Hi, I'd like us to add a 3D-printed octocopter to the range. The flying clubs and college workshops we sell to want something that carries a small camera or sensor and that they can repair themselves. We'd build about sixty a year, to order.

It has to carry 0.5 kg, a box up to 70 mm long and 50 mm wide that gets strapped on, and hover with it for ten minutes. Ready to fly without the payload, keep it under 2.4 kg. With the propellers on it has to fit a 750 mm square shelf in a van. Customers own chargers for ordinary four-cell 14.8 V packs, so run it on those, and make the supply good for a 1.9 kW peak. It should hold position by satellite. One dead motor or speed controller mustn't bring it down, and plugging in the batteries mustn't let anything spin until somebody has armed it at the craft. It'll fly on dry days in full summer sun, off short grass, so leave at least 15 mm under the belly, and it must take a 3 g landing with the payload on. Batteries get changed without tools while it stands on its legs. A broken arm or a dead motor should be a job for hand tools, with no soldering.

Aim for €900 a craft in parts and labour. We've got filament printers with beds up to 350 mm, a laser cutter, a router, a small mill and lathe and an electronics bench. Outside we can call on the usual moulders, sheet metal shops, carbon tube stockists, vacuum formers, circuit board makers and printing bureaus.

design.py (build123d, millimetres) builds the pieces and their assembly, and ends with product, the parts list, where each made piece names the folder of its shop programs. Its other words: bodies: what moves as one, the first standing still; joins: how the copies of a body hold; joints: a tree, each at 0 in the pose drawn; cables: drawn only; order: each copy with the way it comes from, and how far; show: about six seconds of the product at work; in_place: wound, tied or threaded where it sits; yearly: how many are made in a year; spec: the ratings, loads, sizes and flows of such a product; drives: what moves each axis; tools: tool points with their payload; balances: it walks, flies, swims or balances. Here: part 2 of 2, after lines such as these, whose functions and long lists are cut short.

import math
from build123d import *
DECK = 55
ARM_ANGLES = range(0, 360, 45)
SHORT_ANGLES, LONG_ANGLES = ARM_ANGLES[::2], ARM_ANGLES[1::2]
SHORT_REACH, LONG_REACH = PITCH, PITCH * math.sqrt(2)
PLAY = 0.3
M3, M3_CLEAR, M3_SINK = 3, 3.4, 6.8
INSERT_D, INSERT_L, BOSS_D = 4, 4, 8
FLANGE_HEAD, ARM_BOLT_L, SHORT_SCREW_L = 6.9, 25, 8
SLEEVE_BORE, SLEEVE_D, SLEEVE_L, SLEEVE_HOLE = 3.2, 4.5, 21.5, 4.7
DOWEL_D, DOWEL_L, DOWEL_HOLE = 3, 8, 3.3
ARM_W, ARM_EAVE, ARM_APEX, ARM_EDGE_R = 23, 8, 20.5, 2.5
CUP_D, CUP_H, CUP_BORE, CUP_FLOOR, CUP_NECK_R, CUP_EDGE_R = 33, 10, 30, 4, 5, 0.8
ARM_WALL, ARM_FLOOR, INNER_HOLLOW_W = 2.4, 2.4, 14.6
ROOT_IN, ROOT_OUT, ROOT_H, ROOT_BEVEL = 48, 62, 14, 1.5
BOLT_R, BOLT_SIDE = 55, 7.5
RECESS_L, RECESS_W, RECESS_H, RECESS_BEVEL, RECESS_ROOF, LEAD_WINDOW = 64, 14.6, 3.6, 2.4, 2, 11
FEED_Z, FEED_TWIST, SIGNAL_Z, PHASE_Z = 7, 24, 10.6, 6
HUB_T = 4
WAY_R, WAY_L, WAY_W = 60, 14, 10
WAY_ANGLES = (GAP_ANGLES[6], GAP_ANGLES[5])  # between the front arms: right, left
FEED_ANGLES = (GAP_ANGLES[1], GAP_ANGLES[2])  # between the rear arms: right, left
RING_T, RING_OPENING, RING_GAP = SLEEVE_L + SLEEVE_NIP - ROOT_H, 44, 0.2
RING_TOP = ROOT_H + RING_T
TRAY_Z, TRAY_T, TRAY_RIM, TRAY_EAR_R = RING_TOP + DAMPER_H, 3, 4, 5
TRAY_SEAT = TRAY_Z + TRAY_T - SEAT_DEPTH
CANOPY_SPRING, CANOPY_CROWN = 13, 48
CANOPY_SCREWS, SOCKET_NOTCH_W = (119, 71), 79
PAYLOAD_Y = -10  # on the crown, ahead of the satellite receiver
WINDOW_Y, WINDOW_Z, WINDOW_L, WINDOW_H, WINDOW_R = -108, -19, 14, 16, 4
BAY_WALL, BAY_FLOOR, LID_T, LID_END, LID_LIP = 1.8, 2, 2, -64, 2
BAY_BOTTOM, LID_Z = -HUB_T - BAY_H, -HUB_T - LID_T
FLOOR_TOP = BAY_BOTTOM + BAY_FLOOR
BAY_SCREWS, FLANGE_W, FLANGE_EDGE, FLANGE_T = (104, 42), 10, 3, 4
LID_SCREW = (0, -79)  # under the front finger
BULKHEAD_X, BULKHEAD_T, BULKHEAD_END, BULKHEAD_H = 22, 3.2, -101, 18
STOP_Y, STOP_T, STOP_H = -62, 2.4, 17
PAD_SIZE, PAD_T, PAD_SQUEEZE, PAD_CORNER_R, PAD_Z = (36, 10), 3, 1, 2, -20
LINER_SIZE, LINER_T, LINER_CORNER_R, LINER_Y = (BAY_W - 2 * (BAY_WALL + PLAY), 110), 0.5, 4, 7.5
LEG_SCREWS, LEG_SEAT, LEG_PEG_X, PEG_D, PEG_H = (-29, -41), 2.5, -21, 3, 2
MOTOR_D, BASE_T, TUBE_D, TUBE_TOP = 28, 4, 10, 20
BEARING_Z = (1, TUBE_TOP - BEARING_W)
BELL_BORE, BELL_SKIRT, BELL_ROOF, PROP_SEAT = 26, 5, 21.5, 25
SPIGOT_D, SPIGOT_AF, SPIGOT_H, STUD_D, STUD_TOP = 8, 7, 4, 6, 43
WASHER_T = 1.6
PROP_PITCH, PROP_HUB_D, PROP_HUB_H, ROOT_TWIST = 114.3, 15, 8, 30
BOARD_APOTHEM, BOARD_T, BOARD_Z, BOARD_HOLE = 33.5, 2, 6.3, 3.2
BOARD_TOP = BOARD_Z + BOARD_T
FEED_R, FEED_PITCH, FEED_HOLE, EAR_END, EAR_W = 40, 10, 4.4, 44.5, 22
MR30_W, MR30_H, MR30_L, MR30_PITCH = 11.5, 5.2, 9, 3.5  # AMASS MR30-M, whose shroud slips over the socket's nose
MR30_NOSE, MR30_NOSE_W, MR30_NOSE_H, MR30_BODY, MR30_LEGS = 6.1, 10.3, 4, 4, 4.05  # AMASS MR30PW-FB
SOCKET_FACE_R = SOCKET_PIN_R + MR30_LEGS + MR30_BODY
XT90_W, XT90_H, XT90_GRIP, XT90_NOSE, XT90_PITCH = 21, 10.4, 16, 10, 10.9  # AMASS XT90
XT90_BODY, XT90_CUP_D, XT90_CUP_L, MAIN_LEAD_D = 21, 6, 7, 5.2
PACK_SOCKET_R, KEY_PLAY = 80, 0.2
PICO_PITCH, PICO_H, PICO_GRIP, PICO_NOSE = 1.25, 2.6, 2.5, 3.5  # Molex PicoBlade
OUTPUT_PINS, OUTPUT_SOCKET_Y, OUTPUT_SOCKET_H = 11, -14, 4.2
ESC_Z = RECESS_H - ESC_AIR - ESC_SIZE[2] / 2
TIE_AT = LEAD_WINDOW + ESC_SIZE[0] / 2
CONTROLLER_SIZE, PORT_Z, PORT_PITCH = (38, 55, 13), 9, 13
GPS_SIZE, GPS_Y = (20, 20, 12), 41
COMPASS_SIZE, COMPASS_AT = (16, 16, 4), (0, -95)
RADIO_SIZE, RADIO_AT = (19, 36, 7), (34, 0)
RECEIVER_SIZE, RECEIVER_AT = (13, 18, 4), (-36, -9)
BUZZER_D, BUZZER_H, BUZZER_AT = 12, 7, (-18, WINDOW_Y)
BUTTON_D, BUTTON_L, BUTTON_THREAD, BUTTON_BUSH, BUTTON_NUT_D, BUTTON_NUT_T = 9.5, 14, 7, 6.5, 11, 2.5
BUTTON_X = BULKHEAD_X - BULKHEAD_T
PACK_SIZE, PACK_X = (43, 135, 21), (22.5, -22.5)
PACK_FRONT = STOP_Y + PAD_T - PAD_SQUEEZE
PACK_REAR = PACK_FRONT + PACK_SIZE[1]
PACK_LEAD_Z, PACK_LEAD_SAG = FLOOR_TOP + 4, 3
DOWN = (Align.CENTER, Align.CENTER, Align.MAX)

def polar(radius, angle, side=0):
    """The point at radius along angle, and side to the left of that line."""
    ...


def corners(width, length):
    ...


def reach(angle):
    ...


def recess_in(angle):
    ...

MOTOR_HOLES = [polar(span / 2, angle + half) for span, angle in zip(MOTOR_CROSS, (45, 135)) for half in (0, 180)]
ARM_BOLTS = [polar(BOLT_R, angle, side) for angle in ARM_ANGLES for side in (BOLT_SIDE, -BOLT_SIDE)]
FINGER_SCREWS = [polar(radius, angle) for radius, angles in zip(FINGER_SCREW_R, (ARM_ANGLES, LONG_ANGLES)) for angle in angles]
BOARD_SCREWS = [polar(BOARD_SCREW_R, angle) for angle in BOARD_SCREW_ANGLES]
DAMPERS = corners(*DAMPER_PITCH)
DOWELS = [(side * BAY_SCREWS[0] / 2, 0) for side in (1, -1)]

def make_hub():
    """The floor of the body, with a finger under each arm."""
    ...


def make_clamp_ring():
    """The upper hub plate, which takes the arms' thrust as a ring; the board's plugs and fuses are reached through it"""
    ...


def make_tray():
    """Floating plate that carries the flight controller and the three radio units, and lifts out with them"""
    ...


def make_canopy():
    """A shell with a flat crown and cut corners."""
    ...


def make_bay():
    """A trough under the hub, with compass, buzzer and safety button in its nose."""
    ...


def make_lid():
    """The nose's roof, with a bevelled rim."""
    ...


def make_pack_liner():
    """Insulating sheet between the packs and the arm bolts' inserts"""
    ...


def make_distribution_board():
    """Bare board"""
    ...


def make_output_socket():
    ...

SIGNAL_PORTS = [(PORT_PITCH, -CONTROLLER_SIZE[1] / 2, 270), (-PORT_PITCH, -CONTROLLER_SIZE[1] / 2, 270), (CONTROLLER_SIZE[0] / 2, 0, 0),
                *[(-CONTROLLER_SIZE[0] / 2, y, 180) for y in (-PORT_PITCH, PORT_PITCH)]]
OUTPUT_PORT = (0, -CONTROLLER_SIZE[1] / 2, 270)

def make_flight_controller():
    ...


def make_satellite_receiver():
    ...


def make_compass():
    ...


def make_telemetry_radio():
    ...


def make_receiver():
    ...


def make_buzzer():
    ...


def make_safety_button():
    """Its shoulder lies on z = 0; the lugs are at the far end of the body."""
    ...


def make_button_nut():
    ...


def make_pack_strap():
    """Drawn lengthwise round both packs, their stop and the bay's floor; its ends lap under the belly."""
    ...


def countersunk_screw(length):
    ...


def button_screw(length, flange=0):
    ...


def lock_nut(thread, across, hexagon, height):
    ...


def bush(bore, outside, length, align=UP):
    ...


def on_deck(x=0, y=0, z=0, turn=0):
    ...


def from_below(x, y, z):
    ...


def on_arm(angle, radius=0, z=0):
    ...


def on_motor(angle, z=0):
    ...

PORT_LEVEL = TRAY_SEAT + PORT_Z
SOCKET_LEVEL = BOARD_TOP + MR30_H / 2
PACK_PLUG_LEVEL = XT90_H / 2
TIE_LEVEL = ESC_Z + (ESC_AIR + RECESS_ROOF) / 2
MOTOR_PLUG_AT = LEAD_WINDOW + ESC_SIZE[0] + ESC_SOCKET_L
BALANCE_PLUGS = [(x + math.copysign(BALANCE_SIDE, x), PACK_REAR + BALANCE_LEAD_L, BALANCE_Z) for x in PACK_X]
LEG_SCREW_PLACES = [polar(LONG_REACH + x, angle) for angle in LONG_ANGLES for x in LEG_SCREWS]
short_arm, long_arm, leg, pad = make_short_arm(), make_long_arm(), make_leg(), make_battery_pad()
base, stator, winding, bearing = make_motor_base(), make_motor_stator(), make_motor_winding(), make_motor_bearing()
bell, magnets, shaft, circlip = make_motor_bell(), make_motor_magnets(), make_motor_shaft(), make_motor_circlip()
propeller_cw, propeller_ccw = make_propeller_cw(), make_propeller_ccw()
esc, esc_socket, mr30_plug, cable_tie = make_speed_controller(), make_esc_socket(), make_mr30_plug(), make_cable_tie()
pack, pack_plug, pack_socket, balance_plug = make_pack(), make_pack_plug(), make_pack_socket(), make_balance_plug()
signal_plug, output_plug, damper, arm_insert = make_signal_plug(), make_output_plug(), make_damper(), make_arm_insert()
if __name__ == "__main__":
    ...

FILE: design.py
    sunk_8, sunk_6 = countersunk_screw(SHORT_SCREW_L), countersunk_screw(6)
    arm_bolt, flanged_8, button_6 = button_screw(ARM_BOLT_L, FLANGE_HEAD), button_screw(SHORT_SCREW_L, FLANGE_HEAD), button_screw(6)
    prop_nut, sleeve = lock_nut(STUD_D, 10, 5.2, 7), bush(SLEEVE_BORE, SLEEVE_D, SLEEVE_L)
    insert, washer, dowel = bush(M3, INSERT_D, INSERT_L, DOWN), bush(6.4, 12, WASHER_T), bush(0, DOWEL_D, DOWEL_L)
    upright = on_deck(0, OUTPUT_SOCKET_Y, BOARD_TOP + OUTPUT_SOCKET_H, 90) * Rot(0, -90, 0)

    assembly = Compound(children=[
        on_deck() * make_hub(),  # Hub-1
        *[on_arm(a) * short_arm for a in SHORT_ANGLES],  # Short arm
        *[on_arm(a) * long_arm for a in LONG_ANGLES],  # Long arm
        *[on_arm(a, LONG_REACH) * leg for a in LONG_ANGLES],  # Leg
        on_deck(z=ROOT_H) * make_clamp_ring(),  # Clamp ring-1
        on_deck(z=TRAY_Z) * make_tray(),  # Tray-1
        on_deck() * make_canopy(),  # Canopy-1
        on_deck() * make_bay(),  # Bay-1
        on_deck(z=LID_Z) * make_lid(),  # Lid-1
        *[on_deck(x, STOP_Y, PAD_Z) * Rot(-90, 0, 0) * pad for x in PACK_X],  # Battery pad
        on_deck(0, LINER_Y, -HUB_T - LINER_T) * make_pack_liner(),  # Pack liner-1
        on_deck(z=BOARD_Z) * make_distribution_board(),  # Distribution board-1
        *[on_motor(a) * base for a in ARM_ANGLES],  # Motor base
        *[on_motor(a) * stator for a in ARM_ANGLES],  # Motor stator
        *[on_motor(a) * winding for a in ARM_ANGLES],  # Motor winding
        *[on_motor(a, z) * bearing for a in ARM_ANGLES for z in BEARING_Z],  # Motor bearing
        *[on_motor(a) * bell for a in ARM_ANGLES],  # Motor bell
        *[on_motor(a) * magnets for a in ARM_ANGLES],  # Motor magnets
        *[on_motor(a) * shaft for a in ARM_ANGLES],  # Motor shaft
        *[on_motor(a) * circlip for a in ARM_ANGLES],  # Motor circlip
        *[on_motor(a, PROP_SEAT + PROP_HUB_H / 2) * propeller_cw for a in SHORT_ANGLES],  # Propeller CW
        *[on_motor(a, PROP_SEAT + PROP_HUB_H / 2) * propeller_ccw for a in LONG_ANGLES],  # Propeller CCW
        *[on_motor(a, PROP_SEAT + PROP_HUB_H) * washer for a in ARM_ANGLES],  # Propeller washer
        *[on_motor(a, PROP_SEAT + PROP_HUB_H + WASHER_T) * prop_nut for a in ARM_ANGLES],  # Propeller nut
        *[on_arm(a, recess_in(a) + LEAD_WINDOW, ESC_Z) * esc for a in ARM_ANGLES],  # Speed controller
        *[on_arm(a, recess_in(a) + TIE_AT, TIE_LEVEL) * cable_tie for a in ARM_ANGLES],  # Cable tie
        *[on_arm(a, SOCKET_FACE_R, SOCKET_LEVEL) * esc_socket for a in ARM_ANGLES],  # ESC socket
        *[on_arm(a, SOCKET_FACE_R, SOCKET_LEVEL) * mr30_plug for a in ARM_ANGLES],  # ESC plug
        *[on_arm(a, recess_in(a) + MOTOR_PLUG_AT, ESC_Z) * mr30_plug for a in ARM_ANGLES],  # Motor plug
        upright * make_output_socket(),  # Output socket-1
        upright * output_plug,  # Output plug-1
        on_deck(*OUTPUT_PORT[:2], PORT_LEVEL, OUTPUT_PORT[2]) * output_plug,  # Output plug-2
        *[on_deck(x, y, PORT_LEVEL, way) * signal_plug for x, y, way in SIGNAL_PORTS],  # Signal plug
        on_deck(z=TRAY_SEAT) * make_flight_controller(),  # Flight controller-1
        on_deck(0, GPS_Y, TRAY_SEAT) * make_satellite_receiver(),  # Satellite receiver-1
        on_deck(*RADIO_AT, TRAY_SEAT) * make_telemetry_radio(),  # Telemetry radio-1
        on_deck(*RECEIVER_AT, TRAY_SEAT) * make_receiver(),  # Receiver-1
        on_deck(*BUZZER_AT, FLOOR_TOP) * make_buzzer(),  # Buzzer-1
        on_deck(*COMPASS_AT, FLOOR_TOP) * make_compass(),  # Compass-1
        *[on_arm(a, PACK_SOCKET_R, PACK_PLUG_LEVEL) * pack_socket for a in FEED_ANGLES],  # Pack socket
        *[on_arm(a, PACK_SOCKET_R, PACK_PLUG_LEVEL) * pack_plug for a in FEED_ANGLES],  # Pack plug
        *[on_deck(x, PACK_FRONT, FLOOR_TOP) * pack for x in PACK_X],  # Battery pack
        *[on_deck(*at) * balance_plug for at in BALANCE_PLUGS],  # Balance plug
        on_deck() * make_pack_strap(),  # Pack strap-1
        on_deck(BUTTON_X, WINDOW_Y, WINDOW_Z) * Rot(0, 90, 0) * make_safety_button(),  # Safety button-1
        on_deck(BULKHEAD_X, WINDOW_Y, WINDOW_Z) * Rot(0, 90, 0) * make_button_nut(),  # Button nut-1
        *[on_deck(x, y, RING_TOP) * damper for x, y in DAMPERS],  # Damper
        *[on_arm(a, reach(a)) * Location((x, y, 0), (180, 0, 0)) * flanged_8 for a in ARM_ANGLES for x, y in MOTOR_HOLES],  # Motor screw
        *[on_deck(x, y) * sleeve for x, y in ARM_BOLTS],  # Arm sleeve
        *[on_deck(x, y, RING_TOP) * arm_bolt for x, y in ARM_BOLTS],  # Arm bolt
        *[from_below(x, y, -HUB_T) * sunk_8 for x, y in FINGER_SCREWS],  # Finger screw
        *[from_below(x, y, -HUB_T) * sunk_8 for x, y in corners(*CANOPY_SCREWS)],  # Canopy screw
        *[from_below(x, y, -LEG_SEAT) * sunk_6 for x, y in LEG_SCREW_PLACES],  # Leg screw
        *[from_below(x, y, -HUB_T - FLANGE_T) * sunk_8 for x, y in corners(*BAY_SCREWS)],  # Bay screw
        *[on_deck(x, y, BOARD_TOP) * button_6 for x, y in BOARD_SCREWS],  # Board screw
        on_deck(*LID_SCREW, -HUB_T) * sunk_8,  # Lid screw-1
        *[on_deck(x, y, -DOWEL_L) * dowel for x, y in DOWELS],  # Dowel
        *[from_below(x, y, 0) * insert for x, y in FINGER_SCREWS],  # Finger insert
        *[from_below(x, y, 0) * insert for x, y in LEG_SCREW_PLACES],  # Leg insert
        *[from_below(x, y, 0) * insert for x, y in corners(*CANOPY_SCREWS)],  # Canopy insert
        *[from_below(x, y, -HUB_T) * insert for x, y in corners(*BAY_SCREWS)],  # Bay insert
        on_deck(*LID_SCREW, LID_Z - LID_LIP) * insert,  # Lid insert-1
        *[on_deck(x, y, BOARD_Z) * insert for x, y in BOARD_SCREWS],  # Board insert
        *[from_below(x, y, -HUB_T) * arm_insert for x, y in ARM_BOLTS],  # Arm insert
    ])

# ---------------------------------------------------------------- product

BLACK = "#16161a plastic"
MOTOR = "brushless outrunner motor 2212, 920 rpm/V, 14.8 V 16 A"
TORQUE_PER_AMP = 60 / (2 * math.pi * 920)
FREE_SPEED = 920 * 14.8 * 6  # degrees a second
ROTORS = range(1, len(ARM_ANGLES) + 1)
ABOVE, BELOW = [0, 0, 1], [0, 0, -1]


def printed(folder, material="PETG"):
    return {"folder": folder, "material": material, "finish": BLACK}


def bought(name, finish, grams, **more):
    return {"bought": name, "finish": finish, "grams": grams, **more}


def thread(male, d, pitch, z0, z1, x=0, y=0):
    return {"male": male, "d": d, "pitch": pitch, "from": [x, y, z0], "to": [x, y, z1]}


def flanged_screw(length, grams):
    return bought(f"flanged button head socket screw M3x{length}, ISO 7380-2", "blackened steel", grams, threads=[thread(True, M3, 0.5, 0, -length)])


def copies(name, count, first=1):
    return [f"{name}-{k}" for k in range(first, first + count)]


def put(names, way, travel=30):
    return {"put": [names] if isinstance(names, str) else names, "from": way, "travel": travel}


def arm_of(n):
    return f"Short arm-{(n + 1) // 2}" if n % 2 else f"Long arm-{n // 2}"


def propeller_of(n):
    return f"Propeller CW-{(n + 1) // 2}" if n % 2 else f"Propeller CCW-{n // 2}"


def turning_parts(n):
    return [f"Motor {part}-{n}" for part in ("bell", "magnets", "shaft", "circlip")]


def outward(angle):
    return [*polar(1, angle), 0]


def fit_arm(n):
    """An arm is built on the bench with its leg, motor and speed controller, set down over its tongue, and plugged in."""
    angle = ARM_ANGLES[n - 1]
    fixed = [f"Motor {part}-{n}" for part in ("base", "stator", "winding")] + copies("Motor bearing", 2, 2 * n - 1)
    steps = [{"put": [arm_of(n)]}, put(f"Finger insert-{n}", BELOW, 10)]
    if n % 2 == 0:
        steps += [put([f"Finger insert-{len(ROTORS) + n // 2}", *copies("Leg insert", 2, n - 1)], BELOW, 10),
                  put(f"Leg-{n // 2}", BELOW, 10), put(copies("Leg screw", 2, n - 1), BELOW, 20)]
    # the motor's plug goes in by the cup and out by the outer window, the controller's in by the inner window and out at the root
    steps += [put(fixed + turning_parts(n), ABOVE), put(copies("Motor screw", 4, 4 * n - 3), BELOW, 15),
              put(f"Speed controller-{n}", BELOW, 15), {"put": [f"Cable tie-{n}"], "in_place": "tied"},
              {"put": [f"Motor plug-{n}"], "path": [[*polar(MR30_NOSE + PLAY, angle), 0], [0, 0, -15]]}]
    return [{"group": f"arm {n}", "steps": steps}, put(f"@arm {n}", ABOVE, 80),
            {"put": [f"ESC plug-{n}"], "path": [[*polar(MR30_NOSE + PLAY, angle), 0], [0, 0, 20]]}]


def plug_in(name, way):
    return {"put": [name], "path": [[*polar(PICO_NOSE + 1, way), 0], [0, 0, 20]]}


def cable(d, colour, *points):
    """Each point is (x, y, height above the deck, heading)."""
    return {"d": d, "finish": f"{colour} rubber", "through": [["frame", [x, y, DECK + z], list(way)] for x, y, z, way in points]}


def arm_cable(angle, d, colour, *points):
    """A lead that runs outward along an arm; each point is (radius, side, height), then its slopes to the side and upward if it has any."""
    return cable(d, colour, *[(*polar(r, angle, side), z, (*polar(1, angle, aside), up)) for r, side, z, aside, up in ((*point, 0, 0)[:5] for point in points)])


def twisted(start, end, offset):
    """One wire of a twisted pair, in whole turns; it begins and ends at offset to the side."""
    quarters = 4 * round((end - start) / FEED_TWIST)
    slope = offset * quarters * math.pi / 2 / (end - start)
    return [(start + (end - start) * k / quarters, offset * cos, FEED_Z + offset * sin, -slope * sin, slope * cos)
            for k in range(quarters + 1) for cos, sin in [polar(1, 90 * k)]]


def rotor_cables(angle):
    """Plus, minus and signal from the board to the speed controller, and three phases on to the motor."""
    plug_end, recess = SOCKET_FACE_R + MR30_L, recess_in(angle)
    esc_in, phase_in = recess + LEAD_WINDOW, recess + MOTOR_PLUG_AT + MR30_L
    feeds = [arm_cable(angle, 2.6, colour, (plug_end, pin, SOCKET_LEVEL), (BOLT_R, offset, FEED_Z - offset), *twisted(ROOT_OUT, recess - LEAD_WINDOW, offset),
                       (recess, offset, ARM_FLOOR + 2.1, 0, -0.5), (esc_in, offset, ESC_Z, 0, -0.2))
             for colour, pin, offset in (("red", -MR30_PITCH, -1.35), ("black", 0, 1.35))]
    signal = arm_cable(angle, 1.2, "white", (plug_end, MR30_PITCH, SOCKET_LEVEL), (BOLT_R - 2, 0, SIGNAL_Z), (recess - LEAD_WINDOW, 0, SIGNAL_Z),
                       (recess, MR30_PITCH, ARM_FLOOR + 3, 0.2, -0.6), (esc_in, MR30_PITCH + 1, ESC_Z, 0, -0.2))
    phases = [arm_cable(angle, 2.3, "black", (phase_in, k * MR30_PITCH, ESC_Z), (recess + RECESS_L, k * 3, ARM_FLOOR + 1.8, 0, 0.5),
                        (reach(angle) - MOTOR_D / 2, k * 2.4, PHASE_Z)) for k in (-1, 0, 1)]
    return [*feeds, signal, *phases]


def main_lead(angle, side, colour):
    """From a pack socket's solder cup under the board; its bare end turns up into its pad."""
    return arm_cable(angle, MAIN_LEAD_D, colour, (FEED_R, side * FEED_PITCH / 2, MAIN_LEAD_D / 2 + 0.4, 0, 0.1),
                     (PACK_SOCKET_R - XT90_BODY - XT90_CUP_L, side * XT90_PITCH / 2, PACK_PLUG_LEVEL, 0.05, 0.2))


def port(k, side=0):
    x, y, way = SIGNAL_PORTS[k]
    dx, dy = polar(PICO_GRIP, way, side)
    return x + dx, y + dy, PORT_LEVEL, outward(way)


def pack_lead(x, angle, side, colour):
    """From a pack's rear end in a free loop up to its plug."""
    start = Vector(x - side * (MAIN_LEAD_D / 2 + 0.1), PACK_REAR, PACK_LEAD_Z)
    end = Vector(*polar(PACK_SOCKET_R + XT90_GRIP, angle, side * XT90_PITCH / 2), PACK_PLUG_LEVEL)
    bend = Vector(start.X, end.Y + PACK_LEAD_SAG, start.Z - PACK_LEAD_SAG)
    apex = (bend + end) / 2 + Vector(*polar((end - bend).length * 0.55, (angle + 90) / 2))
    return cable(MAIN_LEAD_D, colour, (*start, (0, 1, 0)), (*bend, (0, 1, 0)), (*apex, (end - bend).normalized()), (*end, outward(angle + 180)))


def spin(turns, yaw=0):
    """All rotors turn on, short and long arms against each other; yaw speeds one group up and slows the other."""
    return {f"rotor {n}": 360 * (-turns - yaw if n % 2 else turns - yaw) for n in ROTORS}


def drop(k, side):
    """From a front port of the flight controller down through the clamp ring and a way in the hub, ahead of the packs into the nose."""
    x, y, z, way = port(k, side)
    gap, way_end = WAY_ANGLES[k], WAY_R + WAY_L / 2
    return [(x, y, z, way), (x, y - 8, z - 8, BELOW), (*polar(RING_OPENING - 2, gap, side), RING_TOP - 2, BELOW),
            (*polar(WAY_R - WAY_L / 2, gap, side), ARM_EAVE / 2, (*polar(1, gap), -0.4)), (*polar(way_end - 3, gap, side), -HUB_T + 1, (*polar(1, gap), -1.1)),
            (*polar(way_end + 6, gap, side), LID_Z - 6, (*polar(0.7, gap), -0.7))]


POLES_OF_PACK = ((1, "red"), (-1, "black"))
TRAY_UNITS = ["Flight controller-1", "Satellite receiver-1", "Telemetry radio-1", "Receiver-1"]
PLUGS_ON_TRAY = list(zip(copies("Signal plug", 3, 3), SIGNAL_PORTS[2:]))
PLUGS_TO_FRAME = list(zip(copies("Signal plug", 2) + ["Output plug-2"], SIGNAL_PORTS[:2] + [OUTPUT_PORT]))

product = {
    "name": "Printed octocopter",
    "yearly": 60,
    "balances": True,
    "pieces": {
        "Hub": printed("hub"),
        # the arms bear the motors' heat and the sun
        "Short arm": printed("short_arm", "ASA"),
        "Long arm": printed("long_arm", "ASA"),
        "Leg": printed("leg", "PA12"),
        "Clamp ring": printed("clamp_ring"),
        "Tray": printed("tray"),
        "Canopy": printed("canopy", "PA12"),
        "Bay": printed("bay"),
        "Lid": printed("lid"),
        # the pads are open-cell polyurethane foam, 10 kPa at a third squeezed
        "Battery pad": {"folder": "battery_pad", "material": "foam", "finish": "black foam"},
        "Pack liner": {"folder": "pack_liner", "material": "PET", "finish": "black plastic"},
        "Distribution board": {"folder": "distribution_board", "material": "FR4", "finish": "green plastic"},
        "Motor base": bought(MOTOR, "black paint", 7, material="aluminium 6061-T6", threads=[thread(False, M3, 0.5, 0, BASE_T, x, y) for x, y in MOTOR_HOLES]),
        "Motor stator": bought(MOTOR, "steel", 14),
        "Motor winding": bought(MOTOR, "copper", 10),
        "Motor bearing": bought(MOTOR, "steel", 0.8),
        "Motor bell": bought(MOTOR, "black paint", 13, threads=[thread(True, STUD_D, 1, PROP_SEAT + SPIGOT_H, STUD_TOP)]),
        "Motor magnets": bought(MOTOR, "nickel", 8),
        "Motor shaft": bought(MOTOR, "steel", 1.3),
        "Motor circlip": bought(MOTOR, "blackened steel", 0.1),
        "Propeller CW": bought("propeller 8 x 4.5 inch, clockwise", "clear", 8, material="PC"),
        "Propeller CCW": bought("propeller 8 x 4.5 inch, anticlockwise", "clear", 8, material="PC"),
        "Propeller washer": {"bought": "ISO7089 M6", "finish": "blackened steel"},
        "Propeller nut": {"bought": "ISO7040 M6", "finish": "blackened steel"},
        "Speed controller": bought("brushless speed controller 30 A, 2-4S, sensorless, current telemetry, with MR30 socket", "black plastic", 14),
        "ESC socket": bought("MR30PW-FB three-pole board socket, 15 A, 30 A peak", "yellow plastic", 2),
        "ESC plug": bought("MR30-M three-pole plug, 15 A, 30 A peak", "black plastic", 1.5),
        "Motor plug": bought("MR30-M three-pole plug, 15 A, 30 A peak", "black plastic", 1.5),
        "Output socket": bought("Molex PicoBlade 11-way upright board socket", "white plastic", 0.4),
        "Output plug": bought("Molex PicoBlade 11-way plug", "white plastic", 0.2),
        "Signal plug": bought("Molex PicoBlade 6-way plug", "white plastic", 0.2),
        "Flight controller": bought("flight controller 5 V 2 W with gyroscopes, accelerometers, barometer and 8 outputs", "orange plastic", 37),
        "Satellite receiver": bought("GNSS receiver, 5 V 0.2 W", "beige plastic", 8),
        "Compass": bought("three-axis compass module, I2C, 5 V 0.05 W", "black plastic", 2),
        "Telemetry radio": bought("telemetry radio 915 MHz, 5 V 0.5 W, built-in antenna", "grey plastic", 9),
        "Receiver": bought("control receiver 2.4 GHz, 5 V 0.3 W, built-in antenna", "grey plastic", 2),
        "Buzzer": bought("piezo buzzer 5 V 0.15 W", "black plastic", 2),
        "Pack socket": bought("XT90-M socket, 90 A, 120 A burst", "black plastic", 7),
        "Pack plug": bought("XT90-S anti-spark plug, 90 A, 120 A burst", "black plastic", 8),
        # like all flight packs they have no cut-off of their own: the charger watches each cell, and the flight controller lands at 80 % of the charge or at 3.4 V a cell, whichever comes first
        "Battery pack": bought("LiPo battery pack 4S 14.8 V 2700 mAh 35C with balance lead", "black plastic", 265),
        "Balance plug": bought("JST XH 5-way balance plug", "white plastic", 0.5),
        "Pack strap": bought("hook-and-loop battery strap 25 x 400, rubber-faced", "black fabric", 9, material="fabric"),
        "Safety button": bought("momentary push-button switch 30 V 0.5 A with lamp, M7 x 0.75 bush", "black plastic", 2, threads=[thread(True, BUTTON_THREAD, 0.75, 0, BUTTON_BUSH)]),
        "Button nut": bought("knurled ring nut M7 x 0.75", "blackened steel", 1, threads=[thread(False, BUTTON_THREAD, 0.75, 0, BUTTON_NUT_T)]),
        # the tray swings at 37 Hz: between the long and the short arms' own frequencies, and at a third of the rotors' hovering speed
        "Damper": bought("hollow damping ball 12 mm, silicone rubber 30 Shore A, 1 N/mm", "blue rubber", 0.5, material="silicone"),
        "Cable tie": bought("cable tie 2.5 x 100, cut short", "black plastic", 0.1, material="PA6"),
        # Every thread without a lock nut takes a thread lock that is safe on plastics. M3 on plastic: 0.15 N m; arm bolts, on their sleeves: 0.6 N m.
        "Motor screw": flanged_screw(SHORT_SCREW_L, 0.7),
        "Arm bolt": flanged_screw(ARM_BOLT_L, 1.6),
        "Arm sleeve": bought("round spacer 4.5 x 3.2 x 21.5, unthreaded, for M3", "aluminium", 0.45, material="aluminium 6061-T6"),
        "Arm insert": bought("headed heat-set insert M3x4", "brass", 0.3, material="brass C360", threads=[thread(False, M3, 0.5, 0, -INSERT_L)]),
        **{f"{name} screw": {"bought": "ISO10642 M3x8", "finish": "blackened steel"} for name in ("Finger", "Canopy", "Bay")},
        "Lid screw": {"bought": "ISO10642 M3x8", "finish": "stainless steel"},  # non-magnetic, beside the compass
        "Leg screw": {"bought": "ISO10642 M3x6", "finish": "blackened steel"},
        "Board screw": {"bought": "ISO7380 M3x6"},
        "Dowel": {"bought": "ISO2338 3x8"},
        **{f"{name} insert": {"bought": "INSERT M3x4"} for name in ("Finger", "Leg", "Canopy", "Bay", "Lid", "Board")},
    },
    "bodies": {"frame": ["Hub-1"], **{f"rotor {n}": [*turning_parts(n), propeller_of(n), f"Propeller washer-{n}", f"Propeller nut-{n}"] for n in ROTORS}},
    "joins": [
        # the inserts are knurled and are melted in with a hot tip, not pressed cold
        *[[f"Finger insert-{n}", arm_of(n), "press"] for n in ROTORS],
        *[[insert, long_arm, "press"] for insert, long_arm in zip(copies("Finger insert", 4, len(ROTORS) + 1), copies("Long arm", 4))],
        *[[f"Leg insert-{n}", f"Long arm-{(n + 1) // 2}", "press"] for n in ROTORS],
        *[[insert, host, "press"] for name, count, host in (("Canopy", 4, "Canopy-1"), ("Lid", 1, "Bay-1"), ("Arm", 16, "Hub-1"), ("Bay", 4, "Hub-1"), ("Board", 4, "Hub-1"))
          for insert in copies(f"{name} insert", count)],
        *[[dowel, "Hub-1", "glue"] for dowel in copies("Dowel", 2)],
        *[[socket, "Distribution board-1", "solder"] for socket in copies("ESC socket", 8) + ["Output socket-1"]],
        *[[f"Cable tie-{n}", tied, "tie"] for n in ROTORS for tied in (arm_of(n), f"Speed controller-{n}")],
        *[["Pack strap-1", tied, "tie"] for tied in ("Bay-1", *copies("Battery pack", 2))],
        *[[ball, plate, "snap"] for ball in copies("Damper", 4) for plate in ("Clamp ring-1", "Tray-1")],
        # the plugs hold by their sprung contacts and pull out by hand
        *[[f"ESC plug-{n}", f"ESC socket-{n}", "press"] for n in ROTORS],
        *[[f"Motor plug-{n}", f"Speed controller-{n}", "press"] for n in ROTORS],
        *[[name, "Flight controller-1", "press"] for name, _ in PLUGS_ON_TRAY + PLUGS_TO_FRAME],
        ["Output plug-1", "Output socket-1", "press"],
        *[[f"Pack plug-{k}", f"Pack socket-{k}", "press"] for k in (1, 2)],
        # these units sit on thin double-sided tape, and liner and pads are self-adhesive
        *[[unit, "Tray-1", "glue"] for unit in TRAY_UNITS],
        ["Pack liner-1", "Hub-1", "glue"],
        *[[name, "Bay-1", "glue"] for name in ("Buzzer-1", "Compass-1", *copies("Battery pad", 2))],
    ],
    "joints": [{"name": f"rotor {n}", "type": "hinge", "on": "frame", "moves": f"rotor {n}", "at": [*polar(reach(angle), angle), DECK + CUP_FLOOR + TUBE_TOP / 2], "axis": ABOVE}
               for n, angle in zip(ROTORS, ARM_ANGLES)],
    # torque at 10 and 16 A; the speed is that without load, and the propeller holds it to about 11,000 rpm
    "drives": [{"joint": f"rotor {n}", "by": [f"Motor stator-{n}", f"Motor bell-{n}"], "rated": round(10 * TORQUE_PER_AMP, 3), "peak": round(16 * TORQUE_PER_AMP, 3),
                "speed": round(FREE_SPEED), "brake": False} for n in ROTORS],
    # the payload, up to 80 long, stands on the canopy's crown; its own strap goes round canopy and bay, behind the front long arms
    "tools": [{"on": "Canopy-1", "at": [0, PAYLOAD_Y, DECK + CANOPY_CROWN], "payload_kg": 0.5}],
    # Rails
    #   14.8 V, 25 A in a loaded hover, 105 A at full throttle, 128 A peak: two packs in parallel, charged alike, feed the
    #     distribution board (laid for 128 A). Each gives half, 64 A at most: pack (94 A), 10 AWG pair, XT90 (90 A), 10 AWG pair.
    #   14.8 V, 13 A at full throttle, 16 A peak, eight times: 25 A fuse, board socket, MR30 plug, twisted 16 AWG pair, 30 A speed
    #     controller. A shorted branch blows its own fuse, and the other seven rotors run on.
    #   5 V, 0.7 A: the board's fused regulator, eleven-way lead, flight controller; from there both receivers, telemetry radio,
    #     compass, buzzer and safety button.
    # Drives and inputs
    #   Motor n: speed controller n, MR30 plug, three 18 AWG phases; no encoder, no brake.
    #   Speed controller n: flight controller output n, eleven-way lead, distribution board, third pole of its plug; it reports its
    #     current on the same wire. The packs' voltage comes from the board's divider by the eleven-way lead.
    #   Compass, satellite receiver, control receiver, telemetry radio: each by its own lead and plug; buzzer and safety button share a plug.
    #   Stop: the safety button blocks all eight outputs until it is pressed, and the transmitter then arms and cuts them from afar.
    #     The two pack plugs isolate; they stand free behind the canopy, and are reached from above on the standing craft.
    "cables": [
        *[pack_lead(x, angle, side, colour) for x, angle in zip(PACK_X, FEED_ANGLES) for side, colour in POLES_OF_PACK],
        *[main_lead(angle, side, colour) for angle in FEED_ANGLES for side, colour in POLES_OF_PACK],
        *[cable(3, "grey", (x, PACK_REAR, z, (0, 1, 0)), (x, y, z, (0, 1, 0))) for x, y, z in BALANCE_PLUGS],
        *[lead for angle in ARM_ANGLES for lead in rotor_cables(angle)],
        # compass
        cable(2, "grey", *drop(0, 0), (22, -86, FLOOR_TOP + 6, (-0.6, -1, -0.4)), (COMPASS_SIZE[0] / 2, COMPASS_AT[1], FLOOR_TOP + 2.5, (-1, 0, 0))),
        # safety button
        cable(1.6, "grey", *drop(1, 1.2), (-21, -90, WINDOW_Z + 1, (0.5, -1, 0)), (BUTTON_X - BUTTON_L, WINDOW_Y, WINDOW_Z, (1, 0, 0))),
        # buzzer
        cable(1.4, "black", *drop(1, -1.2), (-25, -86, FLOOR_TOP + 7, (0.4, -1, -0.3)), (BUZZER_AT[0], BUZZER_AT[1] + BUZZER_D / 2, FLOOR_TOP + 3, (0, -1, 0))),
        # telemetry radio, receiver, satellite receiver
        cable(2, "grey", port(2), (RADIO_AT[0] + 2, RADIO_AT[1], TRAY_SEAT + RADIO_SIZE[2], (1, 0, -1))),
        cable(2, "grey", port(3), (RECEIVER_AT[0] + 2, -PORT_PITCH, TRAY_SEAT + RECEIVER_SIZE[2], (-1, 0, -1))),
        cable(2, "grey", port(4), (-34, (PORT_PITCH + GPS_Y) / 2, PORT_LEVEL - 1, (0, 1, 0)), (-21, GPS_Y, PORT_LEVEL - 2, (1, 0, 0)),
              (-GPS_SIZE[0] / 2, GPS_Y, PORT_LEVEL - 2, (1, 0, 0))),
        # supply and the eight outputs, under the tray to the distribution board
        cable(1.8, "white", (0, OUTPUT_PORT[1] - PICO_GRIP, PORT_LEVEL, (0, -1, 0)), (0, -38, PORT_LEVEL - 8, BELOW), (0, -30, PORT_LEVEL - 16, (0, 1, 0)),
              (0, OUTPUT_SOCKET_Y - 10, PORT_LEVEL - 16, (0, 1, 0)), (0, OUTPUT_SOCKET_Y, BOARD_TOP + OUTPUT_SOCKET_H + PICO_GRIP, BELOW)),
    ],
    # To change a speed controller or an arm, take off canopy and tray, and pull its plug through the ring; with its own screws
    # and sleeves out and its neighbours' eased, the arm slides out. A motor is unplugged and unscrewed from below, on the whole craft.
    "order": [
        {"put": ["Hub-1"]},
        put(copies("Board insert", 4), ABOVE, 15),
        put(copies("Arm insert", 16) + copies("Bay insert", 4) + copies("Dowel", 2), BELOW, 15),
        # the pack sockets' leads are soldered to the board on the bench, with preheat
        {"group": "board", "steps": [{"put": ["Distribution board-1"]}, put(copies("ESC socket", 8) + ["Output socket-1"], ABOVE, 15)]},
        put(["@board", *copies("Pack socket", 2)], ABOVE),
        put(copies("Board screw", 4), ABOVE, 20),
        put("Output plug-1", ABOVE, 20),
        *[step for n in ROTORS for step in fit_arm(n)],
        put(copies("Finger screw", len(FINGER_SCREWS)), BELOW, 15),
        {"group": "ring", "steps": [{"put": ["Clamp ring-1"]}, put(copies("Damper", 4), ABOVE, 10)]},
        put("@ring", ABOVE),
        put(copies("Arm sleeve", 16), ABOVE),
        put(copies("Arm bolt", 16), ABOVE, 35),
        put("Pack liner-1", BELOW, 10),
        {"group": "bay", "steps": [
            {"put": ["Bay-1"]},
            put(["Lid insert-1", "Compass-1", "Buzzer-1"], ABOVE),
            {"put": copies("Battery pad", 2), "path": [[0, 5, 0], [0, 0, 25]]},
            {"put": ["Safety button-1"], "path": [[-BUTTON_BUSH - 5, 0, 0], [0, 0, 25]]},
            put("Button nut-1", [1, 0, 0], 15),
            put("Lid-1", ABOVE),
            put("Lid screw-1", ABOVE)]},
        put("@bay", BELOW, 60),
        put(copies("Bay screw", 4), BELOW),
        {"group": "tray", "steps": [{"put": ["Tray-1"]}, put(TRAY_UNITS, ABOVE), *[plug_in(name, way) for name, (_, _, way) in PLUGS_ON_TRAY]]},
        put("@tray", ABOVE),
        *[plug_in(name, way) for name, (_, _, way) in PLUGS_TO_FRAME],
        {"group": "canopy", "steps": [{"put": ["Canopy-1"]}, put(copies("Canopy insert", 4), BELOW, 10)]},
        put("@canopy", ABOVE, 60),
        put(copies("Canopy screw", 4), BELOW),
        put([propeller_of(n) for n in ROTORS], ABOVE),
        put(copies("Propeller washer", 8), ABOVE, 20),
        put(copies("Propeller nut", 8), ABOVE, 20),
        # the packs slide into the standing craft from behind, and are strapped before they are plugged in
        put(copies("Battery pack", 2) + copies("Balance plug", 2), [0, 1, 0], PACK_SIZE[1]),
        {"put": ["Pack strap-1"], "in_place": "tied"},
        *[put(f"Pack plug-{k}", outward(angle), XT90_NOSE + 2) for k, angle in enumerate(FEED_ANGLES, 1)],
    ],
    "show": [
        {"move": spin(1), "seconds": 1.2},
        {"move": spin(5), "seconds": 1.5, "steady": True},
        {"move": spin(8, 1), "seconds": 1.1, "steady": True},
        {"move": spin(11), "seconds": 1.1, "steady": True},
        {"move": spin(12), "seconds": 1.1},
    ],
    "spec": {
        "grams": 2100,
        "volts": 14.8,
        "watts": 1900,
        "run_hours": 0.17,
        # full thrust in a short and a long cup, payload and packs at 3 g, and a landing at 3 g, which the hub hands to the arms at their root bolts
        "loads": [*[{"on": arm_of(n), "newtons": 10, "way": ABOVE, "at": [*polar(reach(ARM_ANGLES[n - 1]), ARM_ANGLES[n - 1]), DECK + CUP_FLOOR]} for n in (1, 2)],
                  {"on": "Canopy-1", "newtons": 15, "way": BELOW, "at": [0, PAYLOAD_Y, DECK + CANOPY_CROWN]},
                  {"on": "Bay-1", "newtons": 16, "way": BELOW, "at": [0, (PACK_FRONT + PACK_REAR) / 2, DECK + FLOOR_TOP]},
                  {"on": "Hub-1", "newtons": 75, "way": BELOW, "at": [0, 0, DECK]}],
    },
}
